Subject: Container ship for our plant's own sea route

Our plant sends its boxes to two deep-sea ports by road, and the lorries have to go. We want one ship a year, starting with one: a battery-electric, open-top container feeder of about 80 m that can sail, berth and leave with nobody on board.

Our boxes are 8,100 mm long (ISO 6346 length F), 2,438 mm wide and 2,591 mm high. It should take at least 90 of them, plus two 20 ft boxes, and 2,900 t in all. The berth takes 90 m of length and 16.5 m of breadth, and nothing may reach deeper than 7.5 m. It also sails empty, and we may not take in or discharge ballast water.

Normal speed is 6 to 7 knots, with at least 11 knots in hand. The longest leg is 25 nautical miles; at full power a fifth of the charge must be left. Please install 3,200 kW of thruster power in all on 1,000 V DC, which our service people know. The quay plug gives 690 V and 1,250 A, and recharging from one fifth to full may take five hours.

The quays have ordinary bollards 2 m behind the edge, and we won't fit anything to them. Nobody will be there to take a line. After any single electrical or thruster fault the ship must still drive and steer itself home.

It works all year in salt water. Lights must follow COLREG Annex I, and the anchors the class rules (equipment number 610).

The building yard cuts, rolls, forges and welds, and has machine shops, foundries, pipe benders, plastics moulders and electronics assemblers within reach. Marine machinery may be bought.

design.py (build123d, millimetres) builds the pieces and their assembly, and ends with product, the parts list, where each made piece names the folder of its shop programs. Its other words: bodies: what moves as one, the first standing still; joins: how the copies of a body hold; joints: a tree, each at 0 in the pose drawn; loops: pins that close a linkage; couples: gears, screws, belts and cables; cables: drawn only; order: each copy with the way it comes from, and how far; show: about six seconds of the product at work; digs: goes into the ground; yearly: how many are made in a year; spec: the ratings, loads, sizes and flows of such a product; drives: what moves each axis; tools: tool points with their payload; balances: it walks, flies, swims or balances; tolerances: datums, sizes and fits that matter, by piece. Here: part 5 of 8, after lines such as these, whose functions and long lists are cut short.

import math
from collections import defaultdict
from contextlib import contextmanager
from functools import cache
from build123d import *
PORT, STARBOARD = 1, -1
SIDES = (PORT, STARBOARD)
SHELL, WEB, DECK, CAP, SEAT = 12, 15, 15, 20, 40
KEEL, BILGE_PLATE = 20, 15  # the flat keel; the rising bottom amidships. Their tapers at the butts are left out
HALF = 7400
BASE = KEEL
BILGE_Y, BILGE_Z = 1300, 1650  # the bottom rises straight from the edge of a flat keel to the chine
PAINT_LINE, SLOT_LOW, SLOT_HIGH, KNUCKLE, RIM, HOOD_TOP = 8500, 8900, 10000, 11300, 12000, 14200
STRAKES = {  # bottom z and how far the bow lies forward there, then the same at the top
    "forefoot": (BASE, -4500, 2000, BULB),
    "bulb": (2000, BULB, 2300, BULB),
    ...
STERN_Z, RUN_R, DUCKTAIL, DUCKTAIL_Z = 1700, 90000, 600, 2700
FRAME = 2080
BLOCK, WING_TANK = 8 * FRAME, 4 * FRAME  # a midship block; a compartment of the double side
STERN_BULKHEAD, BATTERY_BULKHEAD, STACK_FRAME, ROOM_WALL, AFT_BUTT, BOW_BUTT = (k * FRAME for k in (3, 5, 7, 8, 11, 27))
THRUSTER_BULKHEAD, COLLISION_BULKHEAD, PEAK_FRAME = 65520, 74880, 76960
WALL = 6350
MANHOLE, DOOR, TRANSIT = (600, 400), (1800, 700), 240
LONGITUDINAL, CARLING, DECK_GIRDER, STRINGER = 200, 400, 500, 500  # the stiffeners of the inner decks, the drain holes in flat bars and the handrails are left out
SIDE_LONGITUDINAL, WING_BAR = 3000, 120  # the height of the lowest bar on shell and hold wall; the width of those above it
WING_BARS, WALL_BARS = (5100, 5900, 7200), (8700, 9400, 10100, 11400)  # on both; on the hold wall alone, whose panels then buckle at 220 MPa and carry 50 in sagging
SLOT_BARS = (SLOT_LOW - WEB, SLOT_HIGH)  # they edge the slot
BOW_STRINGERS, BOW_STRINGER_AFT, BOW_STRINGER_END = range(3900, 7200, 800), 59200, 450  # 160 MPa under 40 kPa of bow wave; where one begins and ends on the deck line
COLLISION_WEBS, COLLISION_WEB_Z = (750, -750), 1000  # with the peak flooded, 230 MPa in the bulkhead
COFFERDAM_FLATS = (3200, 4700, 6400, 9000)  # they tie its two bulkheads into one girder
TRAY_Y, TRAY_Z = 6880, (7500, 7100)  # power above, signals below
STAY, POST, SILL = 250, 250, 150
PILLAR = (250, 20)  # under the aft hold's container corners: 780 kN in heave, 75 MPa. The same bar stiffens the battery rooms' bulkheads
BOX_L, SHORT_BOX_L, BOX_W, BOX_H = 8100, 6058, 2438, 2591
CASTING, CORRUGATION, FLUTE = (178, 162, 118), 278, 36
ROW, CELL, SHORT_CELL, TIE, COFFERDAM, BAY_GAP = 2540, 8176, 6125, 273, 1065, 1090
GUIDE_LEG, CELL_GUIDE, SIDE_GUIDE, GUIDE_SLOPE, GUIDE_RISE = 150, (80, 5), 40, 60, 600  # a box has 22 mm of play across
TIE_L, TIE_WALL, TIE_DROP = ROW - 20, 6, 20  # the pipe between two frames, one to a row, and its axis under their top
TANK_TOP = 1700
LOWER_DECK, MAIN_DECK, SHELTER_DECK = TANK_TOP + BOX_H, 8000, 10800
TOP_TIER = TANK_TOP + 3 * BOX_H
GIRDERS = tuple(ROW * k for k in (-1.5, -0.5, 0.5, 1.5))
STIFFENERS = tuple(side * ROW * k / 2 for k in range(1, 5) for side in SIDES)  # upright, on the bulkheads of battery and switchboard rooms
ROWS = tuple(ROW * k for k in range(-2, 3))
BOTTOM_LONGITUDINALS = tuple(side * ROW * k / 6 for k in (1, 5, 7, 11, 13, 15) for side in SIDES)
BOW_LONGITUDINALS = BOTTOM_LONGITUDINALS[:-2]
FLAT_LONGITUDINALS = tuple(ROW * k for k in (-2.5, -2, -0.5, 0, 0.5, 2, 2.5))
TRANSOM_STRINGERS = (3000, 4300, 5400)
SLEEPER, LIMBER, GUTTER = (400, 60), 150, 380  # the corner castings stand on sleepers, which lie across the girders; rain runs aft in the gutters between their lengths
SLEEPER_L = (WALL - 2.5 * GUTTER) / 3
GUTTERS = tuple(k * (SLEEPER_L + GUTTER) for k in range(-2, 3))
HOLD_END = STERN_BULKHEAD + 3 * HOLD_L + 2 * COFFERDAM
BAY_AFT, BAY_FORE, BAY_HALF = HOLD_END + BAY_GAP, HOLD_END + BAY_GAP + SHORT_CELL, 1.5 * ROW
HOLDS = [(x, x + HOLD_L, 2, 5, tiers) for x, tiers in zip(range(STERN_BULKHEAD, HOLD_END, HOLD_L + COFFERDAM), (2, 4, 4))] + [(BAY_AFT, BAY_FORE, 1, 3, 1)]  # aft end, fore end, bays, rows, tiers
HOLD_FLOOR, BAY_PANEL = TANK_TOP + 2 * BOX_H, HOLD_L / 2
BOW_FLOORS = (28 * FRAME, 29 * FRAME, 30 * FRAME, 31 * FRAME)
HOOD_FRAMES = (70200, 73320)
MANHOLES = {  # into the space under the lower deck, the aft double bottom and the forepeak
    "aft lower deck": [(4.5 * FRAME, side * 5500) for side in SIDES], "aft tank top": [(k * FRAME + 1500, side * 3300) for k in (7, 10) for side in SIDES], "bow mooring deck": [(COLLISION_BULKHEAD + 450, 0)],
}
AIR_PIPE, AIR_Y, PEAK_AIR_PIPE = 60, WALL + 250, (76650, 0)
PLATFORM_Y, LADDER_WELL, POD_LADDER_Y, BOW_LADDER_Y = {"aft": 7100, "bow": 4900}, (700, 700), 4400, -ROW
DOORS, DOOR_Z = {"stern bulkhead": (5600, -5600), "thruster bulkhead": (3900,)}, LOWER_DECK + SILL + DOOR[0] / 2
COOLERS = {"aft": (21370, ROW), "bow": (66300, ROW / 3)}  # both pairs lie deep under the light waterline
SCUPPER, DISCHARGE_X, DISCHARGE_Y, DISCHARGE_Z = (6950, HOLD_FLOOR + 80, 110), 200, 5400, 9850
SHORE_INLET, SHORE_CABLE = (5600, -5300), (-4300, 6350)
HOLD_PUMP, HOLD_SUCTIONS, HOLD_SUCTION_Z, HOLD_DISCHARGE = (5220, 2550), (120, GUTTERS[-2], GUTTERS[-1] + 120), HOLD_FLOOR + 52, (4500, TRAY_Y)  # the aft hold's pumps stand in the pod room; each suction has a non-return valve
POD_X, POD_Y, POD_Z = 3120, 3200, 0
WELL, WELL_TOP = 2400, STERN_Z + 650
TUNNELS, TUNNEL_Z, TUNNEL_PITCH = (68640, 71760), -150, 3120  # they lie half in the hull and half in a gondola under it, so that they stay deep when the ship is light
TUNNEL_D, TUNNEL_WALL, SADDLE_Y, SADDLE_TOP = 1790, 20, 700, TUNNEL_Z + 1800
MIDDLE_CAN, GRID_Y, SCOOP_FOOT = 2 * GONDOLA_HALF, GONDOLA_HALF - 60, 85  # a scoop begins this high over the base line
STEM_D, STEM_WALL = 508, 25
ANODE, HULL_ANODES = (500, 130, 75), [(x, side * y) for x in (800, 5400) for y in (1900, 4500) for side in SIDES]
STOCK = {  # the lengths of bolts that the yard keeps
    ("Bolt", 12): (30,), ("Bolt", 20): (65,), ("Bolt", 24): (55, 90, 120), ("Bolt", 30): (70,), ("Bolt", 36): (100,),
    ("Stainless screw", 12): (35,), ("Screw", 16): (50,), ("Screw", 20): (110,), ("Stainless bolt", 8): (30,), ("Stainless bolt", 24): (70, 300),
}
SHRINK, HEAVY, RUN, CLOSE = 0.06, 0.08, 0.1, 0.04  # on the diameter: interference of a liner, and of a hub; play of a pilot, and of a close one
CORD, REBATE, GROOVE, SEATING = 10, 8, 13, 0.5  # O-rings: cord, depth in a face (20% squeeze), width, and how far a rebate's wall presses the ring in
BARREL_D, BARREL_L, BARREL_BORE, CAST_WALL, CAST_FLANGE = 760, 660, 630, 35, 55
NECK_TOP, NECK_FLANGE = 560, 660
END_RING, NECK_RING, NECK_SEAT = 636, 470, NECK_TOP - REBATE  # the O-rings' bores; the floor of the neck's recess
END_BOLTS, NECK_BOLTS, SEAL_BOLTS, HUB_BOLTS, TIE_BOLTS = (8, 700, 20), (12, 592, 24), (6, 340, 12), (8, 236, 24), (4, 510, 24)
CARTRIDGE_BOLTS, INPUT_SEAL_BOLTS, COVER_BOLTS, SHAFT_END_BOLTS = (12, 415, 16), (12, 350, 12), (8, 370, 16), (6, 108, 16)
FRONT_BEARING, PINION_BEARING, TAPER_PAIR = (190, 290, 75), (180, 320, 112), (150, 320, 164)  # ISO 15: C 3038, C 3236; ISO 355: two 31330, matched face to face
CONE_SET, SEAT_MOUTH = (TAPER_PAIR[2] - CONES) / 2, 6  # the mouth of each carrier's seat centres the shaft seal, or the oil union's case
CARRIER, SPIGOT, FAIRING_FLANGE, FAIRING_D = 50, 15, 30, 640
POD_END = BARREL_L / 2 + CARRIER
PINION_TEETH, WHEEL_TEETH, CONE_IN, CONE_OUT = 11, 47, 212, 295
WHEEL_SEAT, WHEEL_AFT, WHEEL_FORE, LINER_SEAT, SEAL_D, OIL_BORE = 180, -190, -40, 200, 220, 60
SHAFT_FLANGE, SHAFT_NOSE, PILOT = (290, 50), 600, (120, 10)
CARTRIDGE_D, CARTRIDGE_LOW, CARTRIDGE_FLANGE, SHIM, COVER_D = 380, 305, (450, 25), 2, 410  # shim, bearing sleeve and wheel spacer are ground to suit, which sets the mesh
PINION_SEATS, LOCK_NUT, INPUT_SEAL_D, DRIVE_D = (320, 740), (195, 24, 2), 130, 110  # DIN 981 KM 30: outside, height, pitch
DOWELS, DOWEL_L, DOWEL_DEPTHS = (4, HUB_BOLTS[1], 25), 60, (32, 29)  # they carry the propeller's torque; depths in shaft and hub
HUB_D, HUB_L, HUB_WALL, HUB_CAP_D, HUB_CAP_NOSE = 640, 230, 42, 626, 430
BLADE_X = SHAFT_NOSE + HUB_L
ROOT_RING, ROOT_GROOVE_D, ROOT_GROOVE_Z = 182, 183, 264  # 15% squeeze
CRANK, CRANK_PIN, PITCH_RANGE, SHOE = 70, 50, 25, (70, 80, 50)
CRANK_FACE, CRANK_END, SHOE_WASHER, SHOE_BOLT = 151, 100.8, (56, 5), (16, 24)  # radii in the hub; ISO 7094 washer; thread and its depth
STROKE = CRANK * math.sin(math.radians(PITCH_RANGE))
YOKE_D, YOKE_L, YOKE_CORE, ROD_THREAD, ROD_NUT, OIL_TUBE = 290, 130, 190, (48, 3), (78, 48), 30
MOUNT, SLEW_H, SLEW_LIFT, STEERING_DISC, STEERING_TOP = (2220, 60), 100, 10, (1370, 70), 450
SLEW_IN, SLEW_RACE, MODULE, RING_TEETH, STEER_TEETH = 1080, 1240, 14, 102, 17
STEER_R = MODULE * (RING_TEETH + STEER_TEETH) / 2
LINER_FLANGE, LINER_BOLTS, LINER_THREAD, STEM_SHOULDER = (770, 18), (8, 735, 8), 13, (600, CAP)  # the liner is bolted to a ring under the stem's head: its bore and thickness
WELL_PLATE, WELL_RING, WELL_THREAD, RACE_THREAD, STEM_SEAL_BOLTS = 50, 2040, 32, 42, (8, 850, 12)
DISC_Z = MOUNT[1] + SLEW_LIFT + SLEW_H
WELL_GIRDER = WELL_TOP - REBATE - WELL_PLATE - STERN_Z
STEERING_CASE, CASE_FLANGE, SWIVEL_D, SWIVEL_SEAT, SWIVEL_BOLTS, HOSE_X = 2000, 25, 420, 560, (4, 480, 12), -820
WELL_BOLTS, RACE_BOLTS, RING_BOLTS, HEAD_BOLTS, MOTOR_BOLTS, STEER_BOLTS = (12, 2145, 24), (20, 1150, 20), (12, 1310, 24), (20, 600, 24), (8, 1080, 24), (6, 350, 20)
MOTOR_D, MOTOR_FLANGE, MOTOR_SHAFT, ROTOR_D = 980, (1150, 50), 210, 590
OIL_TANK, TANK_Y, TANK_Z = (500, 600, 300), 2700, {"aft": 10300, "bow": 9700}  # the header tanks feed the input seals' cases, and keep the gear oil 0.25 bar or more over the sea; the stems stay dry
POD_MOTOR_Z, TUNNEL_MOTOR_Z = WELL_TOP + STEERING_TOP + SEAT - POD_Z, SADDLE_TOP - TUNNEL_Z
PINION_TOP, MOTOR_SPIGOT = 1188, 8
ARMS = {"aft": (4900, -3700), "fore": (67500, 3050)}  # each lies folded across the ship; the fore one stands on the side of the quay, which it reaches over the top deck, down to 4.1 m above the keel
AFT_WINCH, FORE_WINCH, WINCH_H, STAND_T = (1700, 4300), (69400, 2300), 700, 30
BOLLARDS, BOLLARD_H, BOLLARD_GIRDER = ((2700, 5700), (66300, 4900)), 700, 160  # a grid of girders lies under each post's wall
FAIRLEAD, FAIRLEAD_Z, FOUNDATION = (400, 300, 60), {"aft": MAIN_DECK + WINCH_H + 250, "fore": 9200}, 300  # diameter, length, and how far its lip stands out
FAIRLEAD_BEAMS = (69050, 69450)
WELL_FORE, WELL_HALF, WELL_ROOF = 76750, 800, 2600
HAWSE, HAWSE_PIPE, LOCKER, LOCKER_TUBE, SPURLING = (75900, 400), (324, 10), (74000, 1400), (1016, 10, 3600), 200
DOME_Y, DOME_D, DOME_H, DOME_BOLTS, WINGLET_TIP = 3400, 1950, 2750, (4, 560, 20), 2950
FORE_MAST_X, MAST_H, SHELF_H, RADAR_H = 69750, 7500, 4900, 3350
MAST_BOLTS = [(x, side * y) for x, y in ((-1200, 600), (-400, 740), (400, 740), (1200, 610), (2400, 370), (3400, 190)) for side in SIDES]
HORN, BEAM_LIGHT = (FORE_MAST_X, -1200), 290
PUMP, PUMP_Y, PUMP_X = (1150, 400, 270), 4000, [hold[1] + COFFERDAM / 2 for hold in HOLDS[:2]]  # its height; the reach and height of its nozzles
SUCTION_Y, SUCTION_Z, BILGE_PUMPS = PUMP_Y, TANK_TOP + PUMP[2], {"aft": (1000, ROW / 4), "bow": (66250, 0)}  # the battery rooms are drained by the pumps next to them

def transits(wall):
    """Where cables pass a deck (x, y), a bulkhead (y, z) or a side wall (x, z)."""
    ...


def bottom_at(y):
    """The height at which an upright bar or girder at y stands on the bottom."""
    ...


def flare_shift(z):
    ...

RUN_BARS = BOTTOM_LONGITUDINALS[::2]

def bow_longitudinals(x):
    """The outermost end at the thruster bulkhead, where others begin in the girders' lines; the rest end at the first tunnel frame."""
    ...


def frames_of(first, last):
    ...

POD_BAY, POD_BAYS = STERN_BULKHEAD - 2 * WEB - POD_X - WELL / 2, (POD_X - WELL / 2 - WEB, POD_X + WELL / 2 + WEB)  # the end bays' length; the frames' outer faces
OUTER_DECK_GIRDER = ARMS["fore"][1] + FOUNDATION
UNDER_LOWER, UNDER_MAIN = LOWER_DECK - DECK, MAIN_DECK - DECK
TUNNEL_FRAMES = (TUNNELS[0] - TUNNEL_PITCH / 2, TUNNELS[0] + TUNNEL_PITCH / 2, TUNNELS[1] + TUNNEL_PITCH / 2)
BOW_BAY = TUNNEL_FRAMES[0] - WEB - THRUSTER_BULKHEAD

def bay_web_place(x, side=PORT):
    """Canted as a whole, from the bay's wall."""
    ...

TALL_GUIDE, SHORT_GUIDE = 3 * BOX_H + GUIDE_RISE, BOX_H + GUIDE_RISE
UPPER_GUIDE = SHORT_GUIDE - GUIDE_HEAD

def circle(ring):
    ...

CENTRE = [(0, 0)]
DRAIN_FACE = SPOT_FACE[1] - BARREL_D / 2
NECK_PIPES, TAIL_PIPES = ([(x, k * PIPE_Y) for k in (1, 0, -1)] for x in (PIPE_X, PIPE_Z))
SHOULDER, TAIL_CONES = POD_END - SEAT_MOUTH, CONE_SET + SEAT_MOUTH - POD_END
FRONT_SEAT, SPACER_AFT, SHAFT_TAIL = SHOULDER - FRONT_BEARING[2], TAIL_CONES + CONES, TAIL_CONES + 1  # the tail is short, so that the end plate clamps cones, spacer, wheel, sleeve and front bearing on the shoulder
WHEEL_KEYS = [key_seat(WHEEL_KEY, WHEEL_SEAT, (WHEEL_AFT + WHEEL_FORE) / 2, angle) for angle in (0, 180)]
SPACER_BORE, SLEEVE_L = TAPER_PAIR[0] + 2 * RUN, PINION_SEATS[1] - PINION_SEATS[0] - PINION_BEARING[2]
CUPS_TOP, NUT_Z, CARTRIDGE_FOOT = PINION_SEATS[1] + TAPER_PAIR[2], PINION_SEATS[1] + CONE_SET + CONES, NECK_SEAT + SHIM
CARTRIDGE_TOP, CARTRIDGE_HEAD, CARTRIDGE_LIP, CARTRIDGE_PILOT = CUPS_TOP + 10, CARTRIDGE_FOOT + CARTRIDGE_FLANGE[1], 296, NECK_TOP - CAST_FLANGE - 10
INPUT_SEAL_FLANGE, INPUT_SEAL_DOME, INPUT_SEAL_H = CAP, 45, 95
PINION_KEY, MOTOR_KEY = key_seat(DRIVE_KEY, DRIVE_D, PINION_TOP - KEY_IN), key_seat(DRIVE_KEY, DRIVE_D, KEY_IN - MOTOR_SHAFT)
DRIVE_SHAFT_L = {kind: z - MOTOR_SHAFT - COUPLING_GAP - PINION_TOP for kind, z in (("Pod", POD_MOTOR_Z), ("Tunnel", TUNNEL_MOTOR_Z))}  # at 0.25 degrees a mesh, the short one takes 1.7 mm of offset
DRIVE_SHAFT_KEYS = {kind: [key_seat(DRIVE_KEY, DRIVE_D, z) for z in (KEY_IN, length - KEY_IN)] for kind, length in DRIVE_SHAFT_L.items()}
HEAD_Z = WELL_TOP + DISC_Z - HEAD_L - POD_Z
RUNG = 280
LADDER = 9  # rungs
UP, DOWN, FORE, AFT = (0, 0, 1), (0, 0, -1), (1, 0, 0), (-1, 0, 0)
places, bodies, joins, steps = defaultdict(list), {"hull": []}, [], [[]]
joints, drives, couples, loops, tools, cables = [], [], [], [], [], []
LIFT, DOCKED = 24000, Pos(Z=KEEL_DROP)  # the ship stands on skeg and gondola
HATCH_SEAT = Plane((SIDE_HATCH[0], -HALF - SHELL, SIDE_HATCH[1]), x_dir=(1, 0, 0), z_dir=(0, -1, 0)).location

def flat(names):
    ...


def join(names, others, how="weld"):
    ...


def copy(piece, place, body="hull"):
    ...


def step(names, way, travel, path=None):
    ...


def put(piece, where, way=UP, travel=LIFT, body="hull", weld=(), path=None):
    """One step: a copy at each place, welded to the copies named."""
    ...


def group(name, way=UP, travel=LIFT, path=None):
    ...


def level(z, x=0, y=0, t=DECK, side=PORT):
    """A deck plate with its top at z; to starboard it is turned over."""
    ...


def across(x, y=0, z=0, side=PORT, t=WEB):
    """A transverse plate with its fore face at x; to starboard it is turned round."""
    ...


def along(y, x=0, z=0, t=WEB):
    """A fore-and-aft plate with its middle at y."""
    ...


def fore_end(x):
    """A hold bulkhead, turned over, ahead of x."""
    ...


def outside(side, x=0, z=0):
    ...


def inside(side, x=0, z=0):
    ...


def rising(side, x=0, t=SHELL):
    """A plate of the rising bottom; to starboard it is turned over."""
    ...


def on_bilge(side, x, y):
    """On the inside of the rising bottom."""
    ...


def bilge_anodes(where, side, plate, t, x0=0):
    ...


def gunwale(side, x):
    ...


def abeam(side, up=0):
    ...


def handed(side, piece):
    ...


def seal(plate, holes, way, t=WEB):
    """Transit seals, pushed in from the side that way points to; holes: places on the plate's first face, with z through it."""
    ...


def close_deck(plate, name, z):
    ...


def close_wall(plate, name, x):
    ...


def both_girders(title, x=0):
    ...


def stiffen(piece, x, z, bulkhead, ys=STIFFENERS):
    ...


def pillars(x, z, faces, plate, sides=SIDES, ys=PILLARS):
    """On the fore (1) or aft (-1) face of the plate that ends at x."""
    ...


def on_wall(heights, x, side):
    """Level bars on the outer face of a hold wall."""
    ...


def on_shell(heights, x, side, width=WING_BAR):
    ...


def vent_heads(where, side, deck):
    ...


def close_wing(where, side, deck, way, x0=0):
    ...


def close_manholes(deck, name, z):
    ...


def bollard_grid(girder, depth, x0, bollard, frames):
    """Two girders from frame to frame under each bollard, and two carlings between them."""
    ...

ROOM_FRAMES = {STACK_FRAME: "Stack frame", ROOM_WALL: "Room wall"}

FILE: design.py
def stern_block():
    run = put("Stern run", Pos())
    put("Skeg", along(0, t=SEAT), DOWN, 4000, weld=run)
    for k, y in enumerate(RUN_BARS):
        put(f"Run longitudinal {k + 1}", [along(side * y) for side in SIDES], weld=run)
    put("Short run longitudinal", [along(y) for y in GIRDERS], weld=run)
    bulkheads = {x: put(name, across(x), weld=run) for x, name in ((STERN_BULKHEAD, "Stern bulkhead"), (4 * FRAME, "Deep floor 4"), (BATTERY_BULKHEAD, "Battery bulkhead"))}
    stern, battery = bulkheads[STERN_BULKHEAD], bulkheads[BATTERY_BULKHEAD]
    midship = bulkheads[AFT_BUTT] = put("Midship bulkhead", across(AFT_BUTT))
    girders = both_girders("Aft")
    join(girders, [run, battery, midship])
    floors = [put(f"Floor {k}", across(k * FRAME), weld=girders) for k in range(6, 11)]
    bilges = {side: put("Stern bilge", rising(side), abeam(side, -4), 3000, weld=[floors, midship]) for side in SIDES}
    for side, plate in bilges.items():
        bilge_anodes("aft", side, plate, SHELL)
        slide("Box cooler", on_bilge(side, *COOLERS["aft"]), travel=LIFT, weld=plate)
    top = put("Aft tank top", level(TANK_TOP), weld=[floors, battery, midship])
    seal(top, [level(TANK_TOP, x, y) for x, y in transits("aft tank top")], UP, DECK)
    close_manholes(top, "aft tank top", TANK_TOP)
    margins = {side: put("Aft margin plate", level(TANK_TOP, BATTERY_BULKHEAD, WALL, side=side), weld=[floors, top]) for side in SIDES}
    centre = put("Battery centre wall", along(0, BATTERY_BULKHEAD, TANK_TOP), weld=[top, battery, midship])
    portals = [[put(ROOM_FRAMES.get(x, "Room frame"), across(x, WEB / 2 * (x == ROOM_WALL), TANK_TOP, side), weld=[top, centre]) for x in frames_of(6, 10)] for side in SIDES]
    for side, (_, stack, wall, *_) in zip(SIDES, portals):
        seal(wall, [across(ROOM_WALL, side * SUCTION_Y, SUCTION_Z)], FORE)
        pillars(STACK_FRAME, TANK_TOP, SIDES, stack, [side])
    pillars(BATTERY_BULKHEAD, TANK_TOP, [1], battery, ys=STIFFENERS)
    pillars(AFT_BUTT, TANK_TOP, [-1], midship)
    outfit("aft tank top")
    with group("aft lower deck"):
        lower = put("Aft lower deck", level(LOWER_DECK), weld=[centre, portals, list(bulkheads.values())])
        put("Ladder", [Pos(x + MANHOLE[0] / 2, y, UNDER_LOWER - SHELL) for x, y in MANHOLES["aft lower deck"]], DOWN, 2000, weld=lower)
    close_manholes(lower, "aft lower deck", LOWER_DECK)
    close_deck(lower, "aft lower deck", LOWER_DECK)
    close_wall(stern, "stern bulkhead", STERN_BULKHEAD)
    close_wall(midship, "midship bulkhead", AFT_BUTT)
    centre = put("Switchboard centre wall", along(0, STERN_BULKHEAD, LOWER_DECK), weld=[lower, stern, midship])
    seal(centre, [along(0, x, z) for x, z in transits("centre wall")], abeam(PORT))
    portals = [[put("Stack frame" if x == STACK_FRAME else "Room frame", across(x, z=LOWER_DECK, side=side), weld=lower) for x in frames_of(4, 10)] for side in SIDES]
    pillars(STERN_BULKHEAD, LOWER_DECK, [1], stern)
    pillars(AFT_BUTT, LOWER_DECK, [-1], midship)
    for side, frames in zip(SIDES, portals):
        pillars(STACK_FRAME, LOWER_DECK, SIDES, frames[3], [side])
    outfit("aft lower deck")
    hold_floor = []
    for bay in range(2):
        hold_floor.append(put("Hold floor", level(HOLD_FLOOR, STERN_BULKHEAD + bay * BAY_PANEL, -WALL), weld=[centre, [frames[4 * bay:4 * bay + 3] for frames in portals], hold_floor[-1] if bay else stern]))
    join(hold_floor[-1], midship)
    bottom = put("Stern flat", level(STERN_Z, t=SHELL), DOWN, 4000, weld=stern)
    put("Flat longitudinal", [along(y, SHELL, STERN_Z) for y in FLAT_LONGITUDINALS], weld=bottom)
    frames = put("Pod room frame", [across(POD_X - WELL / 2), across(POD_X + WELL / 2 + WEB)], weld=bottom)
    transom = put("Transom", across(SHELL, t=SHELL), AFT, 2000, weld=bottom)
    slope = Vector(DUCKTAIL, 0, DUCKTAIL_Z - STERN_Z).normalized()
    put("Ducktail plate", Plane((-DUCKTAIL, -HALF, STERN_Z), x_dir=slope, z_dir=(-slope.Z, 0, slope.X)).location, (-1, 0, 1), 2000, weld=[transom, bottom])
    bays = (POD_BAYS[0] - POD_BAY, POD_BAYS[1])
    put("Short longitudinal", [along(side * k * ROW, x, STERN_Z) for x in bays for k in (1, 1.5) for side in SIDES], weld=bottom)
    walls = [put("Pod room wall", along(0, x, STERN_Z + LONGITUDINAL), weld=frame) for x, frame in zip(bays, frames)]
    join(walls[1], stern)
    for z in TRANSOM_STRINGERS:
        put("Transom stringer", [level(z, SHELL, WEB / 2, WEB, side) for side in SIDES], weld=[transom, walls[0]])
    pillars(STERN_BULKHEAD, STERN_Z, [-1], stern, ys=[y + math.copysign((WEB + PILLAR[1]) / 2, y) for y in GIRDERS])
    put("Bilge pump", [Pos(BILGE_PUMPS["aft"][0], side * BILGE_PUMPS["aft"][1], STERN_Z) * Rot(0, 0, 90) for side in SIDES], weld=bottom)
    put("Anode", [Pos(x, y, STERN_Z - SHELL) * Rot(180, 0, 0) for x, y in HULL_ANODES], DOWN, 500, weld=bottom)
    for side in SIDES:
        bar = put("Transom stringer", across(bays[1] + WEB, WEB / 2, UNDER_LOWER, side) * Rot(0, 0, -90), abeam(side), LIFT, weld=frames[1])
        floor = put("Pod room platform", level(LOWER_DECK, bays[1], side=side), abeam(side), LIFT, weld=[stern, walls[1], bar])
        put("Ladder", Pos(bays[1] + (POD_BAY + LADDER_WELL[0]) / 2, side * POD_LADDER_Y, LOWER_DECK), weld=floor)
        put("Bilge pump", Pos(HOLD_PUMP[0], side * HOLD_PUMP[1], LOWER_DECK) * Rot(0, 0, 90), weld=floor)
    put("Oil header tank", [across(STERN_BULKHEAD, side * TANK_Y, TANK_Z["aft"]) * Rot(0, 180, 0) for side in SIDES], AFT, 500, weld=stern)
    pods(bottom, frames)
    control_boxes("stern bulkhead", STERN_BULKHEAD - WEB, -1)
    lines = [(bays[0], side * AFT_WINCH[1]) for side in SIDES] + [(bays[1], ARMS["aft"][1])]
    seats = put("Pod bay girder", [along(y + k * FOUNDATION, x, HOLD_FLOOR - DECK, CAP) for x, y in lines for k in SIDES])
    join(seats[:-2], frames[0])
    join(seats[-2:], stern)
    seats += bollard_grid("Well girder", WELL_GIRDER, POD_X - WELL / 2, BOLLARDS[0], frames)
    deck = put("Aft mooring deck", level(MAIN_DECK), abeam(PORT), 2 * LIFT, weld=[frames, transom, stern, seats, walls])
    close_deck(deck, "aft mooring deck", MAIN_DECK)
    stays = put("Transom stay", [along(y, SHELL, MAIN_DECK, CAP) for y in (*[side * AFT_WINCH[1] + k * FOUNDATION for side in SIDES for k in SIDES], 0)], weld=[transom, deck])
    for k, side in enumerate(SIDES):
        put("Stern fairlead", fairlead("aft", side), FORE, 900, weld=[transom, stays[2 * k:2 * k + 2]])
    put("Shore inlet", Pos(*SHORE_INLET, MAIN_DECK), weld=deck)
    seams = dict(bottom=run, floor=hold_floor, deck=deck, stern=stern, midship=midship)
    for side in SIDES:
        wall = put("Aft hold wall", inside(side), weld=[margins[side], lower, hold_floor, stern, midship])
        ends = [put("Stern tight web", across(STERN_BULKHEAD, side=side), weld=stern)]
        seal(wall, [inside(side, x, z) for x, z in transits("aft hold wall")], abeam(side), SHELL)
        decks = [put(piece, level(z, side=side), abeam(side), 3000, weld=[wall, ends]) for piece, z in (("Aft side deck", MAIN_DECK), ("Aft shelter deck", SHELTER_DECK), ("Aft side deck", LOWER_DECK))]
        put("Wing bar", on_wall(WING_BARS + WALL_BARS, STERN_BULKHEAD, side), abeam(side), 3000, weld=wall)
        put("Flat longitudinal", [on_wall([SIDE_LONGITUDINAL], x, side)[0] for x in (BATTERY_BULKHEAD, AFT_BUTT - STERN_BULKHEAD + WEB + SHELL)], abeam(side), 3000, weld=wall)
        ends.append(put("Side tight web", across(AFT_BUTT, side=side), abeam(side), 3000, weld=[midship, decks]))
        seal(ends[1], [across(AFT_BUTT, side * TRAY_Y, z) for z in TRAY_Z], AFT)
        vent_heads("aft", side, decks[0])
        close_wing("aft", side, decks[0], abeam(side))
        webs = put("Side web", [across(f, side=side) for f in frames_of(6, 10)], abeam(side), 3000, weld=[wall, margins[side]])
        webs += put("Short side web", [across(f, side=side) for f in frames_of(4, 5)], abeam(side), 3000, weld=[wall, decks[2]])
        well = put("Aft well wall", inside(side, SHELL, MAIN_DECK), weld=[deck, transom, stern])
        stays = put("Bulwark web", [across(f, side=side) for f in frames_of(1, 2)], abeam(side), 3000, weld=[well, deck])
        cap = put("Aft rim cap", level(RIM, t=CAP, side=side), weld=[wall, well, stays, webs[::2]])
        bars = put("Longitudinal", on_shell([SIDE_LONGITUDINAL], STERN_BULKHEAD, side, LONGITUDINAL), abeam(side), 2000)
        bars += [put("Short longitudinal", on_shell(TRANSOM_STRINGERS[:2], x, side, LONGITUDINAL), abeam(side), 2000) for x in bays]
        bars += put("Well girder", [level(z + CAP, POD_X - WELL / 2, HALF - WELL_GIRDER, CAP, side) for z in TRANSOM_STRINGERS[:2]], abeam(side), 2000)
        bars += put("Wing bar", on_shell(WING_BARS, STERN_BULKHEAD, side), abeam(side), 2000)
        edges = [put(piece, on_shell(SLOT_BARS, STERN_BULKHEAD - back, side), abeam(side), 2000) for piece, back in (("Wing bar", 0), ("Short wing bar", HOLD_END - BOW_BUTT))]
        with group(handed(side, "quarter").lower(), abeam(side), 2000):
            shell = put(handed(side, "quarter panel"), outside(side), weld=[webs, frames, transom, ends, margins[side], deck, decks[0], bars])
            if side == STARBOARD:
                slide("Side hatch frame", HATCH_SEAT * Pos(Z=-SHELL - SEAT), -1, weld=shell)
        put("Storm valve", Plane((SCUPPER[0], side * WALL, SCUPPER[1]), x_dir=(side, 0, 0), z_dir=(0, -side, 0)).location, abeam(-side), 1500, weld=wall)
        sheer = put("Aft band strake", outside(side), abeam(side), 2000, weld=[shell, webs, stays, transom, edges])
        put("Aft gunwale strake", gunwale(side, 0), abeam(side), 2000, weld=[webs, stays])
        seams |= {f"shell {side}": shell, f"sheer {side}": sheer, f"cap {side}": cap, f"bilge {side}": bilges[side], f"hold wall {side}": wall}
    put("Transom cap", level(RIM, SHELL, -WALL, CAP), weld=[transom, [seams[f"cap {side}"] for side in SIDES]])
    return seams


def bow_block():
    bottom = put("Bow bottom", Pos())
    put("Bow longitudinal", [along(y, BOW_BUTT, BASE) for y in BOTTOM_LONGITUDINALS[:2]], weld=bottom)
    put("Short longitudinal", [along(y, THRUSTER_BULKHEAD, BASE) for y in bow_longitudinals(TUNNEL_FRAMES[0]) if abs(y) < BILGE_Y], weld=bottom)
    put("Box cooler", [Pos(COOLERS["bow"][0], side * COOLERS["bow"][1], BASE) for side in SIDES], weld=bottom)
    put("Bilge pump", Pos(*BILGE_PUMPS["bow"], BASE) * Rot(0, 0, 90), weld=bottom)
    girders = both_girders("Bow")
    join(girders[0], bottom)
    floors = [put(f"Floor {x // FRAME}", across(x), weld=girders) for x in BOW_FLOORS]
    bulkhead = put("Thruster bulkhead", across(THRUSTER_BULKHEAD), weld=girders)
    frames = [put(f"Tunnel frame {k + 1}", across(x)) for k, x in enumerate(TUNNEL_FRAMES)]
    for piece, x, ys, held in (("Bow longitudinal", BOW_BUTT, BOW_LONGITUDINALS, floors[::3]), ("Short longitudinal", THRUSTER_BULKHEAD, bow_longitudinals(TUNNEL_FRAMES[0]), frames[0])):
        put(piece, [along(y, x, bottom_at(y)) for y in ys if abs(y) > BILGE_Y], DOWN, 3000, weld=held)
    keel = [bottom] + [put(piece, Pos(), DOWN, 3000, weld=frame) for piece, frame in zip(("Tunnel bottom", "Peak bottom"), frames[1:])]
    put("Ladder", Pos(TUNNEL_FRAMES[0] - WEB - 150, BOW_LADDER_Y + 500, 3000), weld=frames[0])
    floor = put("Thruster room platform", level(LOWER_DECK, THRUSTER_BULKHEAD), weld=[bulkhead, frames[0]])
    put("Ladder", Pos(THRUSTER_BULKHEAD + (BOW_BAY + LADDER_WELL[0]) / 2, BOW_LADDER_Y, LOWER_DECK), weld=floor)
    top = put("Bow tank top", level(TANK_TOP), weld=[floors, girders, bulkhead])
    end = put("Hold bulkhead", fore_end(HOLD_END), weld=top)
    walls = [put("Bow hold wall", inside(side, BOW_BUTT, TANK_TOP), weld=[top, end]) for side in SIDES]
    cross = put("Bow battery wall", across(BOW_FLOORS[2]), weld=top)
    centre = put("Bow centre wall", along(0), weld=[top, cross, end, bulkhead])
    seal(cross, [across(BOW_FLOORS[2], y, z) for y, z in transits("bow battery wall")], FORE)
    for side, wall in zip(SIDES, walls):
        put("Lower wing bulkhead", across(HOLD_END + WEB, side=side), weld=[top, wall])
    pillars(HOLD_END + WEB, TANK_TOP, [1], end, ys=STIFFENERS)
    pillars(THRUSTER_BULKHEAD, TANK_TOP, [-1], bulkhead, ys=STIFFENERS)
    outfit("bow tank top")
    lower = put("Bow lower deck", level(LOWER_DECK), weld=[cross, centre, end, walls, bulkhead])
    close_deck(lower, "bow lower deck", LOWER_DECK)
    for side, wall in zip(SIDES, walls):
        wing = put("Upper wing bulkhead", across(HOLD_END + WEB, side=side), weld=[lower, wall])
        seal(wing, [across(HOLD_END + WEB, side * TRAY_Y, z) for z in TRAY_Z], FORE)
    stiffen("Upper stiffener", HOLD_END + WEB, LOWER_DECK, end, (0, *STIFFENERS))
    stiffen("Upper stiffener", THRUSTER_BULKHEAD - WEB - LONGITUDINAL, LOWER_DECK, bulkhead, [y for y in (0, *STIFFENERS) if abs(y - DOORS["thruster bulkhead"][0]) > DOOR[1]])
    close_wall(bulkhead, "thruster bulkhead", THRUSTER_BULKHEAD)
    rings = [put(f"Bow frame {x // FRAME}", across(x), weld=lower) for x in BOW_FLOORS[1:3]]
    outfit("bow lower deck")
    cans = tunnel_thrusters(keel, frames)
    put("Ladder", Pos(TUNNEL_FRAMES[0], SADDLE_Y - 200, LOWER_DECK) * Rot(0, 0, 180), FORE, 500, weld=floor)
    control_boxes("thruster bulkhead", THRUSTER_BULKHEAD, 1)
    lines = sorted({side * FORE_WINCH[1] + k * 1.5 * FOUNDATION for side in SIDES for k in SIDES} | {ARMS["fore"][1] - FOUNDATION, OUTER_DECK_GIRDER, -OUTER_DECK_GIRDER})
    seats = put("Bow deck girder", [along(y, TUNNEL_FRAMES[0], UNDER_MAIN - DECK_GIRDER, CAP) for y in lines])
    for side, girder in zip(SIDES, (seats[-1], seats[0])):
        seats += [put(f"Fairlead beam {k + 1}", across(x, side=side, t=CAP), weld=girder) for k, x in enumerate(FAIRLEAD_BEAMS)]
    seats += bollard_grid("Bow bollard girder", CARLING, THRUSTER_BULKHEAD, BOLLARDS[1], [bulkhead, frames[0]])
    deck = put("Bow mooring deck", level(MAIN_DECK), weld=[rings, frames, bulkhead, end, walls, seats])
    close_deck(deck, "bow mooring deck", MAIN_DECK)
    close_manholes(deck, "bow mooring deck", MAIN_DECK)
    put("Air pipe head", Pos(*PEAK_AIR_PIPE, MAIN_DECK), weld=deck)
    for side, wall in zip(SIDES, walls):
        put("Short wing bar", on_wall(WALL_BARS, BOW_BUTT, side), abeam(side), 2000, weld=wall)
        vent_heads("bow", side, deck)
        close_wing("bow", side, deck, abeam(side))
    peak = [put(name, across(x), DOWN, LIFT, weld=deck) for x, name in ((COLLISION_BULKHEAD, "Collision bulkhead"), (PEAK_FRAME, "Peak frame"))]
    for k, held in enumerate((deck, peak[0])):
        put("Ladder", Pos(MANHOLES["bow mooring deck"][0][0] - MANHOLE[0] / 2, 0, UNDER_MAIN - SHELL - k * (LADDER * RUNG + SHELL)) * Rot(0, 0, 180), DOWN, LIFT, weld=held)
    put("Collision web", [along(y, COLLISION_BULKHEAD - WEB - STRINGER, COLLISION_WEB_Z, CAP) for y in COLLISION_WEBS], AFT, 500, weld=peak[0])
    anchor_well(peak[0])
    ground_tackle(deck)
    ends = put("Bay end wall", [across(x) for x in (BAY_AFT, BAY_FORE + WEB)], weld=deck)
    put("Oil header tank", [across(BAY_FORE + 2 * WEB, side * TANK_Y, TANK_Z["bow"]) for side in SIDES], FORE, 500, weld=ends[1])
    sides = put("Bay side wall", [along(side * (BAY_HALF + SHELL / 2), BAY_AFT, MAIN_DECK, SHELL) for side in SIDES], weld=[deck, ends])
    bay_floor = put("Bay floor", level(TOP_TIER, BAY_AFT, -BAY_HALF), weld=[ends, sides])
    webs = {side: [put(f"Bay web {x // FRAME}", bay_web_place(x, side), weld=[deck, wall]) for x in BOW_FLOORS[1:3]] for side, wall in zip(SIDES, sides)}
    rim = put("Bow top deck", level(RIM, t=CAP), weld=[ends, sides, end, walls, list(webs.values())])
    arches = [put(f"Hood arch {k + 1}", across(x), weld=deck) for k, x in enumerate(HOOD_FRAMES)]
    fore_deck_gear(deck)
    with group("hood top"):
        hood = put("Hood top", level(HOOD_TOP, t=CAP), weld=arches)
        beam = []
        for side in SIDES:
            beam = put("Bow deck girder", across(FORE_MAST_X + MAST_BOLTS[0][0] + POST, 0, HOOD_TOP - CAP - DECK_GIRDER, side, CAP), DOWN, 1000, weld=[hood, beam])
        put("Horn", Pos(*HORN, HOOD_TOP), UP, 500, weld=hood)
    seams = dict(bottom=bottom, top=top, end=end, bay_floor=bay_floor, bay_ends=ends, hood=hood)
    for side, wall in zip(SIDES, walls):
        ribs = [bulkhead, frames, peak]
        put("Bow stringer", [level(z + WEB, flare_shift(z), t=WEB, side=side) for z in BOW_STRINGERS], abeam(side), 9000, weld=[bulkhead, frames[1], peak[0]])
        bilge_plate = put("Bow bilge", rising(side, t=KEEL), abeam(side), 9000, weld=[floors, bulkhead, frames[:2]])
        bilge_anodes("bow", side, bilge_plate, KEEL)
        put(handed(side, "forefoot"), Pos(), abeam(side), 9000, weld=[top, frames, peak])
        put("Bulb strake", Pos() if side == PORT else Pos(Z=sum(STRAKES["bulb"][::2])) * Rot(180, 0, 0), abeam(side), 9000, weld=[cross, frames])
        put(handed(side, "shelf strake"), Pos(), abeam(side), 9000, weld=[cross, ribs])
        flare = put(handed(side, "flare strake"), Pos(), abeam(side), 9000, weld=[lower, deck, rings, ribs])
        sill = put("Bow slot bar", level(SLOT_LOW, t=WEB, side=side), abeam(side), 9000)
        band = put(handed(side, "band strake"), Pos(), abeam(side), 9000, weld=[flare, webs[side], arches, sill])
        cheek = put(handed(side, "hood cheek"), Pos(), abeam(side, 1), 9000, weld=[rim, webs[side], hood])
        put(handed(side, "hood roof"), Pos(), abeam(side, 2), 9000, weld=[cheek, arches[1], hood])
        seams |= {f"shell {side}": flare, f"sheer {side}": band, f"cap {side}": rim, f"wall {side}": wall, f"bilge {side}": bilge_plate}
    gondola(keel, cans)
    for side in SIDES:
        put("Anchor", Pos(HAWSE[0], side * HAWSE[1], WELL_ROOF), DOWN, 4000, handed(side, "anchor").lower())
    return seams


def block_at(x):
    return mid[int((x - AFT_BUTT) // BLOCK)] if x < BOW_BUTT else bow


def guides(size, at, seats):
    """Returns the frame, and its upper guides in the order of GIRDERS."""
    frame = put(f"{size} guide frame", at * across(WEB), weld=seats)
    for length, z in (("Lower", 0), ("Upper", TALL_GUIDE - SHORT_GUIDE)) if size == "Tall" else (("Upper", 0),):
        bars = put(f"{length} cell guide", [at * Pos(WEB + GUIDE_LEG / 2, y, z) for y in GIRDERS], weld=frame)
        put(f"{length} side guide", [at * Pos(WEB + GUIDE_LEG / 2, side * (WALL - SIDE_GUIDE / 2), z) * Rot(0, 0, 90 - 90 * side) for side in SIDES], weld=frame)
    for head, bar in zip(put("Guide head", [at * across(WEB + GUIDE_LEG, y, z + UPPER_GUIDE, t=GUIDE_LEG) for y in GIRDERS]), bars):
        join(head, bar)
    return frame, bars


def holds():
    """Cofferdams and cell guides; returns the stacks of cargo to be loaded. EMPTY lists the cells whose top boxes are still ashore."""
    ends = {HOLDS[0][0]: aft["stern"], HOLDS[0][1]: aft["midship"], HOLD_END: bow["end"], BAY_AFT: bow["bay_ends"][0], BAY_FORE: bow["bay_ends"][1]}
    for one, other, x in zip(HOLDS[:2], HOLDS[1:], PUMP_X):
        block = block_at(x)
        seats = [block["top"], block["wall 1"], block["wall -1"]]
        if one[1] not in ends:
            ends[one[1]] = put("Hold bulkhead", fore_end(one[1]), weld=seats)
        put("Bilge pump", [Pos(x, side * PUMP_Y, TANK_TOP) for side in SIDES], weld=block["top"])
        flats = [put("Cofferdam flat", level(z, x), path=[(2000, 0, 0), (0, 0, LIFT)], weld=ends[one[1]]) for z in COFFERDAM_FLATS]
        flaps = put("Drain flap", [Pos(other[0] - WEB, y, TANK_TOP) for y in GUTTERS], path=[(2000, 0, 0), (0, 0, LIFT)])
        ends[other[0]] = put("Hold bulkhead", across(other[0], -WALL, TANK_TOP), weld=[seats, flats, flaps])
        deck = put("Cross deck", level(RIM, x, t=CAP), weld=[ends[one[1]], ends[other[0]]])
        put("Cofferdam hatch", Pos(x, 0, RIM) * Rot(0, 0, 90), weld=deck)
    stacks = []
    for number, (x0, x1, bays, rows, tiers) in enumerate(HOLDS):
        z0 = TOP_TIER - (tiers - 1) * BOX_H
        floor_at = lambda x: aft["floor"][int((x - STERN_BULKHEAD - 1) / BAY_PANEL)] if number == 0 else bow["bay_floor"] if number == 3 else block_at(x)["top"]
        ys = [(row - (rows - 1) / 2) * ROW for row in range(rows)]
        starts = [-BAY_HALF, -SLEEPER_L - LIMBER / 2, LIMBER / 2, BAY_HALF - SLEEPER_L] if number == 3 else [-WALL] + [y + GUTTER / 2 for y in GUTTERS]
        lay = lambda x: put("Sleeper", [Pos(x, y, z0) for y in starts], weld=floor_at(x + SLEEPER[0] / 2))
        under = lambda row, y: [name for name, start in zip(row, starts) if any(start < y + side * (BOX_W - CASTING[1]) / 2 < start + SLEEPER_L for side in SIDES)]
        walls_at = lambda x: [aft[f"hold wall {side}"] if number == 0 else block_at(x)[f"wall {side}"] for side in SIDES]
        cell, box = (CELL, "Container") if number < 3 else (SHORT_CELL, "Short container")
        sleepers = [[lay(x0 + bay * (CELL + TIE) + end) for end in (0, cell - SLEEPER[0])] for bay in range(bays)]
        z0 += SLEEPER[1]
        for bay in range(bays):
            x = x0 + bay * (CELL + TIE)
            if tiers > 1:
                size = "Tall" if tiers > 2 else "Short"
                webs = put("Post web", [along(y, x - TIE, z0 + up) for y in GIRDERS for up in sorted({0, (tiers - 2) * BOX_H})], weld=front) if bay else []
                back, back_bars = guides(size, Pos(x, 0, z0), [sleepers[bay][0], ends.get(x, []), walls_at(x), webs])
                if bay:
                    put("Guide tie", [Pos(x - TIE / 2, y + TIE_L / 2, TOP_TIER + SLEEPER[1] + GUIDE_RISE - TIE_DROP) * Rot(90, 0, 0) for y in ROWS], weld=[front, back])
                front, front_bars = guides(size, Pos(x + CELL, 0, z0) * Rot(0, 0, 180), [sleepers[bay][1], ends.get(x + CELL, []), walls_at(x + CELL)])
                for y, *bars in zip(GIRDERS, back_bars, front_bars[::-1]):
                    put(f"{size} cell brace", along(y, x + CELL / 2, z0 - SLEEPER[1]), weld=[floor_at(x + CELL / 2), bars])
            stacks += [(x + cell / 2, y, z0, tiers - EMPTY.get((number, bay, row), 0), tuple(flat([under(lengths, y) for lengths in sleepers[bay]])), box) for row, y in enumerate(ys)]
    return stacks


def load(stacks):
    under = {stack: stack[4] for stack in stacks}
    for tier, piece in [(0, "Short container")] + [(tier, "Container") for tier in range(4)]:
        open_cells = [s for s in stacks if s[3] > tier and s[5] == piece]
        for stack, box in zip(open_cells, put(piece, [Pos(x, y, z + tier * BOX_H) for x, y, z, *_ in open_cells])):
            join(box, under[stack], "rests")  # in the forward bay, which has no guides, twistlocks hold the boxes too
            under[stack] = box


EMPTY = {(2, 0, 2): 2, (2, 0, 3): 2, (2, 1, 1): 2, (2, 1, 2): 2, (2, 1, 3): 2}


def heading(place, local=(0, 0, 1)):
    return (place * Pos(local)).position - place.position


def slide(piece, place, sense=1, travel=1500, body="hull", weld=()):
    """Put in along the piece's own axis."""
    return put(piece, place, heading(place) * sense, travel, body, weld)


fasteners = {}


def fastener(kind, d, length):
    """The locking compound also seals the thread. The size that holds the radomes has a nylon patch, as the compound would crack them."""
    name = f"{kind} M{d}x{length}" + (", nylon patch" if (kind, d) == ("Bolt", DOME_BOLTS[2]) else ", thread lock" * (d >= 8))
    fasteners[name] = (kind, d, length)
    return name


def keyed(piece, places_, body):
    return [slide(piece, place, travel=100, body=body) for place in places_]


def fasten(place, points, d, length, body="hull", kind="Bolt"):
    return put(fastener(kind, d, length), [place * Pos(x, y) for x, y in points], heading(place), length + 10, body)

def bolt_ring(place, ring, grip, body="hull", kind="Bolt", sideways=0):
    """Bolts through grip, which lies over the place, into what lies under it. Under an overhang they come in sideways, from both sides."""
    seat, stock = place * Pos(Z=grip), STOCK[kind, ring[2]]
    length = next((size for size in stock if size >= grip + 1.1 * ring[2]), stock[-1])
    if not sideways:
        return fasten(seat, circle(ring), ring[2], length, body, kind)
    for side in SIDES:
        put(fastener(kind, ring[2], length), [seat * Pos(x, y) for x, y in circle(ring) if x * side > 0], body=body, path=[heading(seat) * (length + 5), heading(seat, (side * sideways, 0, 0))])


def unit(fixed, moving, place, on, moves, sense=1, travel=1500, lift=0):
    """The two parts of a bought unit, in one step."""
    names = [copy(fixed, place, on), copy(moving, place * Pos(Z=lift), moves)]
    step(names, heading(place) * sense, travel)
    return names


def hinge(name, on, place, span=None, kind="hinge", after=None):
    joints.append({"name": name, "type": kind, "on": on, "moves": name, "at": list((DOCKED * place).position), "axis": [round(v, 9) for v in heading(place)], **({"range": span} if span else {}), **({"after": after} if after else {})})


def drive(joint, by, rated, peak, speed, brake=False, **more):
    drives.append({"joint": joint, "by": by, "rated": rated, "peak": peak, "speed": speed, "brake": brake, **more})


def gear_pod(name, at, body, pitch):
    """Built on the bench; returns its bevel wheel."""
    shaft_body = f"{name} propeller"
    on_shaft = lambda x, sense=1: at * Pos(x, 0, 0) * Rot(0, 90 * sense, 0)
    on_stem = lambda z: at * Pos(Z=z)
    put("Gear housing", at, body=body)
    for end in SIDES:
        slide("End O-ring", on_shaft(end * (BARREL_L / 2 - REBATE / 2), end), travel=100, body=body)
    with group(f"{name} shaft", heading(on_shaft(0)), 1500):
        carrier = put("Bearing carrier", on_shaft(BARREL_L / 2), body=body)
        outer, inner = unit("Front bearing outer", "Front bearing inner", on_shaft(FRONT_SEAT), body, shaft_body)
        join(outer, carrier, "press")
        slide("Shaft seal", on_shaft(POD_END), body=body)
        bolt_ring(on_shaft(POD_END), SEAL_BOLTS, CAP, body, "Stainless screw")
        with group(f"{name} lined shaft", heading(on_shaft(0)), 1500):
            shaft = put("Propeller shaft", on_shaft(0), body=shaft_body)
            join(slide("Shaft liner", on_shaft(0), -1, body=shaft_body), shaft, "press")
            if not pitch:
                join(slide("Bore plug", on_shaft(SHAFT_TAIL + 2), -1, 100, shaft_body), shaft, "press")
        slide("Bearing sleeve", on_shaft(WHEEL_FORE), -1, body=shaft_body)
        keyed("Wheel key", [on_shaft(0) * seat for seat in WHEEL_KEYS], shaft_body)
        wheel = slide("Bevel wheel", on_shaft(0), -1, body=shaft_body)
        join(shaft, [inner, wheel], "press")
        slide("Wheel spacer", on_shaft(SPACER_AFT), -1, body=shaft_body)
        join(put("Hub dowel", [on_shaft(SHAFT_NOSE - DOWEL_DEPTHS[0]) * Pos(x, y) for x, y in circle(DOWELS)], heading(on_shaft(0)), 100, shaft_body), shaft, "press")
    slide("Rope guard", on_shaft(POD_END), body=body)
    bolt_ring(on_shaft(BARREL_L / 2), END_BOLTS, CARRIER + FAIRING_FLANGE, body, "Screw")
    tail = on_shaft(-POD_END, -1)
    carrier = slide("Tail carrier", on_shaft(-BARREL_L / 2, -1), body=body)
    outer, inner = unit("Thrust bearing outer", "Thrust bearing inner", tail * Pos(Z=-SEAT_MOUTH - TAPER_PAIR[2]), body, shaft_body, lift=CONE_SET)
    join(outer, carrier, "press")
    join(inner, shaft, "press")
    slide("Shaft end plate", on_shaft(TAIL_CONES, -1), body=shaft_body)
    bolt_ring(on_shaft(TAIL_CONES, -1), SHAFT_END_BOLTS, CAP, shaft_body, "Screw")
    if pitch:
        join(unit("Oil union case", "Oil union spindle", tail, body, shaft_body)[1], shaft, "press")
    else:
        slide("Thrust ring", tail * Pos(Z=-SEAT_MOUTH), body=body)
        slide("Thrust cover", tail, body=body)
    bolt_ring(tail, COVER_BOLTS, CAP, body, "Screw")
    slide("Drain plug", on_stem(DRAIN_FACE) * Rot(180, 0, 0), travel=100, body=body)
    with group(f"{name} tail cap", heading(tail), 1500):
        put("Tail cap", tail, body=body)
        slide("End O-ring", tail * Pos(Z=REBATE / 2), -1, 100, body)
    bolt_ring(on_shaft(-BARREL_L / 2, -1), END_BOLTS, CARRIER + FAIRING_FLANGE, body, "Screw")
    slide("Neck O-ring", on_stem(NECK_TOP - REBATE / 2), body=body)
    hinge(shaft_body, body, on_shaft(0))
    return wheel


def pinion_unit(name, at, body, wheel, pitch):
    """It is built on the bench and lowered into the neck; returns the sleeve that the drive line goes on from."""
    rotor, on_stem = f"{name} rotor", lambda z: at * Pos(Z=z)
    put("Pinion shim", on_stem(NECK_SEAT), body=body)
    with group(f"{name} pinion"):
        cartridge = put("Pinion cartridge", at, body=body)
        rings = [unit("Pinion bearing outer", "Pinion bearing inner", on_stem(PINION_SEATS[0]), body, rotor)]
        pinion = slide("Bevel pinion", at, -1, body=rotor)
        slide("Inner pinion spacer", on_stem(PINION_SEATS[1] - SLEEVE_L), body=rotor)
        slide("Outer pinion spacer", on_stem(PINION_SEATS[1] - SLEEVE_L), body=body)
        rings.append(unit("Thrust bearing outer", "Thrust bearing inner", on_stem(PINION_SEATS[1]), body, rotor, lift=CONE_SET))
        slide("Pinion lock nut", on_stem(NUT_Z), body=rotor)
        slide("Input seal", on_stem(CARTRIDGE_TOP), body=body)
        bolt_ring(on_stem(CARTRIDGE_TOP), INPUT_SEAL_BOLTS, INPUT_SEAL_FLANGE, body, "Stainless screw")
        keyed("Coupling key", [at * PINION_KEY], rotor)
        sleeve = slide("Coupling sleeve", on_stem(PINION_TOP), body=rotor)
        join(cartridge, [ring[0] for ring in rings], "press")
        join(pinion, [sleeve, [ring[1] for ring in rings]], "press")
        if not pitch:
            join(put("Pipe hole plug", [at * Pos(x, y, CARTRIDGE_HEAD - 15) for x, y in NECK_PIPES], UP, 100, body), cartridge, "press")
    bolt_ring(on_stem(NECK_SEAT), CARTRIDGE_BOLTS, SHIM + CARTRIDGE_FLANGE[1], body, "Screw")
    hinge(rotor, body, at)
    couples.append({"follows": rotor, "drive": f"{name} propeller", "ratio": WHEEL_TEETH / PINION_TEETH, "between": [pinion, wheel], "unit": True})
    return sleeve


def pod_propeller(name, at, side):
    """The piston moves a grooved yoke, whose shoes turn the four blades by their crank pins."""
    body, yoke_body = f"{name} propeller", f"{name} pitch"
    middle, back = (at * Pos(BLADE_X, 0, 0) * Rot(0, 90 * sense, 0) for sense in SIDES)
    slide("Inner hub half", back, -1, body=body)
    bolt_ring(middle * Pos(Z=-HUB_L), HUB_BOLTS, HUB_WALL, body)
    with group(f"{name} hub front", heading(middle), 2000):
        put("Outer hub half", middle, body=body)
        cylinder = unit("Pitch cylinder", "Pitch piston", middle * Pos(Z=HUB_L), body, yoke_body)
        bolt_ring(back * Pos(Z=-HUB_L), HUB_BOLTS, HUB_WALL, body)
        with group(f"{name} blades", heading(back), 2500):
            put("Pitch yoke", middle, body=yoke_body)
            for k in range(4):
                root, blade = at * Pos(BLADE_X, 0, 0) * Rot(90 * k, 0, 0), f"{name} blade {k + 1}"
                pin, shoe = root * Pos(0, side * CRANK, CRANK_END), f"{name} shoe {k + 1}"
                with group(blade, heading(root), 1500):
                    casting = put(handed(side, "pod blade"), root, body=blade)
                    ring = copy("Blade O-ring", root * Pos(Z=ROOT_GROOVE_Z + GROOVE / 2), blade)
                    steps[-1].append({"put": [ring], "in_place": "opened"})  # stretched over the collar
                    join(ring, casting, "press")
                    slide("Crank shoe", pin * Pos(Z=RUN), -1, 100, shoe)
                    slide("Shoe washer", pin * Rot(180, 0, 0), travel=100, body=blade)
                    fasten(pin * Rot(180, 0, 0) * Pos(Z=SHOE_WASHER[1]), CENTRE, SHOE_BOLT[0], 25, blade)
                hinge(blade, body, root)  # the piston's stroke limits it to PITCH_RANGE each way
                hinge(shoe, blade, pin * Pos(Z=SHOE[2] / 2))
                for y in (SHOE[1] / 4, -SHOE[1] / 4):  # the shoe's flanks bear in the groove at both ends
                    loops.append({"between": [yoke_body, shoe], "type": "slot", "at": list((DOCKED * pin * Pos(0, y, 10)).position),
                                  "axis": [round(v, 9) for v in heading(root)], "along": [round(v, 9) for v in heading(root, (0, 1, 0))]})
        slide("Rod nut", back * Pos(Z=YOKE_L / 2), travel=2500, body=yoke_body)
    hinge(yoke_body, body, middle, [-round(STROKE, 2), round(STROKE, 2)], "slide")
    drive(yoke_body, cylinder, 140000, 180000, 3)
    slide("Hub cap", middle * Pos(Z=HUB_L), body=body)
    bolt_ring(middle, TIE_BOLTS, HUB_L + FAIRING_FLANGE, body, "Stainless bolt")


def tunnel_propeller(name, at):
    body, nose = f"{name} propeller", at * Pos(SHAFT_NOSE, 0, 0) * Rot(0, 90, 0)
    slide("Tunnel propeller", nose, 1, 9000, body)
    bolt_ring(nose, HUB_BOLTS, HUB_WALL, body)
    slide("Hub cap", nose * Pos(Z=2 * HUB_L), 1, 9000, body)
    bolt_ring(nose * Pos(Z=2 * HUB_L), TIE_BOLTS, FAIRING_FLANGE, body, "Stainless bolt")


def drive_line(name, at, lower, kind):
    """The shaft floats between two gear couplings, and stands in the lower one."""
    rotor, foot = f"{name} rotor", at * Pos(Z=PINION_TOP)
    with group(f"{name} drive shaft"):
        shaft = put(f"{kind} drive shaft", foot, body=rotor)
        keyed("Coupling key", [foot * seat for seat in DRIVE_SHAFT_KEYS[kind]], rotor)
        hub, sleeve = slide("Coupling hub", foot, -1, body=rotor), slide("Coupling sleeve", foot * Pos(Z=DRIVE_SHAFT_L[kind]), body=rotor)
    join(shaft, [hub, sleeve], "press")
    join(hub, lower, "rests")


def motor(name, place, kind):
    with group(f"{name} motor"):
        pair = unit(f"{kind} motor stator", f"{kind} motor rotor", place, "hull", f"{name} rotor")
        keyed("Coupling key", [place * MOTOR_KEY], f"{name} rotor")
        join(pair[1], slide("Coupling hub", place * Pos(Z=-MOTOR_SHAFT), -1, body=f"{name} rotor"), "press")
    bolt_ring(place, MOTOR_BOLTS, MOTOR_FLANGE[1], sideways=450)
    return pair


def pods(bottom, frames):
    for side in SIDES:
        name = handed(side, "pod").lower()
        steering, at, well = f"{name} steering", Pos(POD_X, side * POD_Y, POD_Z), Pos(POD_X, side * POD_Y, WELL_TOP)
        girders = put("Well girder", [along(side * POD_Y + k * (WELL + CAP) / 2, POD_X - WELL / 2, STERN_Z, CAP) for k in SIDES], weld=[bottom, frames])
        top = put("Well top", well * Pos(Z=-REBATE - WELL_PLATE), weld=[girders, frames])
        rim = put("Well ring", well * Pos(Z=-REBATE), weld=top)
        join(put("Well O-ring", well * Pos(Z=-REBATE / 2)), rim, "press")
        put("Mounting plate", well)
        put("Stem seal", well * Pos(Z=MOUNT[1]))
        bolt_ring(well * Pos(Z=MOUNT[1]), STEM_SEAL_BOLTS, CAP, kind="Stainless screw")
        unit("Slewing ring inner", "Slewing ring gear", well * Pos(Z=MOUNT[1]), "hull", steering, travel=LIFT, lift=SLEW_LIFT)
        ring = bodies[steering][-1]
        bolt_ring(well * Pos(Z=MOUNT[1]), RACE_BOLTS, SLEW_H - 21, kind="Screw")
        disc_ = put("Steering disc", well * Pos(Z=DISC_Z), body=steering)
        bolt_ring(well * Pos(Z=DISC_Z), RING_BOLTS, STEERING_DISC[1], steering)
        swivel = unit("Swivel stator", "Swivel rotor", well * Pos(Z=DISC_Z), "hull", steering, travel=LIFT)
        join(swivel[1], disc_, "press")
        with group(name, DOWN, 6000):
            sleeve = pinion_unit(name, at, steering, gear_pod(name, at, steering, True), True)
            with group(f"{name} stem", UP, 1500):
                stem_flange = put("Stem flange", at * Pos(Z=NECK_TOP), body=steering)
                stem = put("Pod stem", at * Pos(Z=NECK_TOP + SEAT), body=steering, weld=stem_flange)
                with group(f"{name} stem head", UP, 1500):
                    head = put("Stem head", at * Pos(Z=HEAD_Z), body=steering, weld=stem)
                    put("Stem shoulder", at * Pos(Z=HEAD_Z - STEM_SHOULDER[1]), DOWN, 500, steering, weld=head)
                put("Liner O-ring", at * Pos(Z=HEAD_Z + REBATE / 2), UP, 500, steering)
                join(put("Stem liner", at * Pos(Z=HEAD_Z), body=steering), head, "press")
                bolt_ring(at * Pos(Z=HEAD_Z) * Rot(180, 0, 0), LINER_BOLTS, STEM_SHOULDER[1], steering, "Stainless bolt")
                for k in SIDES:
                    slide("Anode", at * Pos(0, k * STEM_D / 2, 1150) * Rot(-90 * k, 0, 90), body=steering, weld=stem)
            bolt_ring(at * Pos(Z=NECK_TOP), NECK_BOLTS, SEAT, steering, "Stainless bolt", 1500)
            pod_propeller(name, at, side)
        bolt_ring(well * Pos(Z=DISC_Z), HEAD_BOLTS, STEERING_DISC[1], steering)
        drive_line(name, at, sleeve, "Pod")
        with group(f"{name} steering case"):
            flange = put("Steering flange", well * Pos(Z=MOUNT[1]))
            case = put("Steering case", well * Pos(Z=MOUNT[1] + CASE_FLANGE), weld=flange)
            cover = put("Steering cover", well * Pos(Z=STEERING_TOP), weld=case)
            put("Swivel seat", well * Pos(Z=STEERING_TOP), weld=cover)
        bolt_ring(well * Pos(Z=STEERING_TOP), SWIVEL_BOLTS, CAP, kind="Stainless screw")
        bolt_ring(well * Pos(Z=-REBATE), WELL_BOLTS, REBATE + MOUNT[1] + CASE_FLANGE)
        hinge(steering, "hull", at)
        for k in (0, 1):
            seat, pinion = well * Rot(0, 0, 180 * k) * Pos(0, STEER_R, STEERING_TOP + SEAT), f"{name} steering pinion {k + 1}"
            pair = unit("Steering motor", "Steering pinion", seat, "hull", pinion, travel=LIFT)
            bolt_ring(seat, STEER_BOLTS, 30)
            hinge(pinion, "hull", seat)
            couples.append({"follows": pinion, "drive": steering, "ratio": -RING_TEETH / STEER_TEETH, "between": [pair[1], ring]})
        drive(steering, pair, 60000, 80000, 15, True)  # both motors give this torque together; one is named
        drive(f"{name} propeller", motor(name, at * Pos(Z=POD_MOTOR_Z), "Pod"), 34700, 38000, 1440, **{"with": steering})
    put("Hydraulic power pack", [Pos(POD_X, side * 900, STERN_Z) for side in SIDES], weld=bottom)


def tunnel_thrusters(keel, frames):
    """Returns their cans."""
    cans = []
    for k, (x, where) in enumerate(zip(TUNNELS, ("Aft", "Fore"))):
        name, side = f"{where.lower()} tunnel", SIDES[k]
        at = Pos(x, 0, TUNNEL_Z) * Rot(0, 0, 90 * side)
        saddles = put("Tunnel saddle", [along(y * SADDLE_Y, x, t=CAP) for y in SIDES], weld=[keel[k:k + 2], frames[k:k + 2]])
        axis = Pos(x, 0, TUNNEL_Z)
        tube = put("Tunnel middle can", axis, abeam(PORT), weld=saddles)
        cans.append(tube)
        seat = put("Tunnel motor seat", Pos(x, 0, SADDLE_TOP - SEAT), weld=saddles)
        with group(f"{name} stem", path=[(0, 0, -1200), abeam(LIFT)]):
            stem = put("Tunnel stem", at * Pos(Z=NECK_TOP + SEAT), weld=[tube, seat])
            put("Stem flange", at * Pos(Z=NECK_TOP), DOWN, 500, weld=stem)
        with group(name, path=[(0, 0, -40), abeam(LIFT)]):
            wheel = gear_pod(name, at, "hull", False)
        bolt_ring(at * Pos(Z=NECK_TOP), NECK_BOLTS, SEAT, "hull", "Stainless bolt", 9000)
        drive_line(name, at, pinion_unit(name, at, "hull", wheel, False), "Tunnel")
        tunnel_propeller(name, at)
        wall = math.sqrt((TUNNEL_D / 2) ** 2 - (ANODE[1] / 2) ** 2)
        put("Anode", [axis * Rot(0, 90 * y, 0) * Pos(Z=-wall) * Rot(0, 0, 90) for y in SIDES], abeam(-side), 9000, weld=tube)
        for y in SIDES:
            put("Tunnel grid", along(y * GRID_Y, x, TUNNEL_Z, CAP), abeam(y), 9000, weld=tube)
        drive(f"{name} propeller", motor(name, Pos(x, 0, SADDLE_TOP) * Rot(0, 0, 90 * side), "Tunnel"), 20200, 22000, 1920)
    return cans
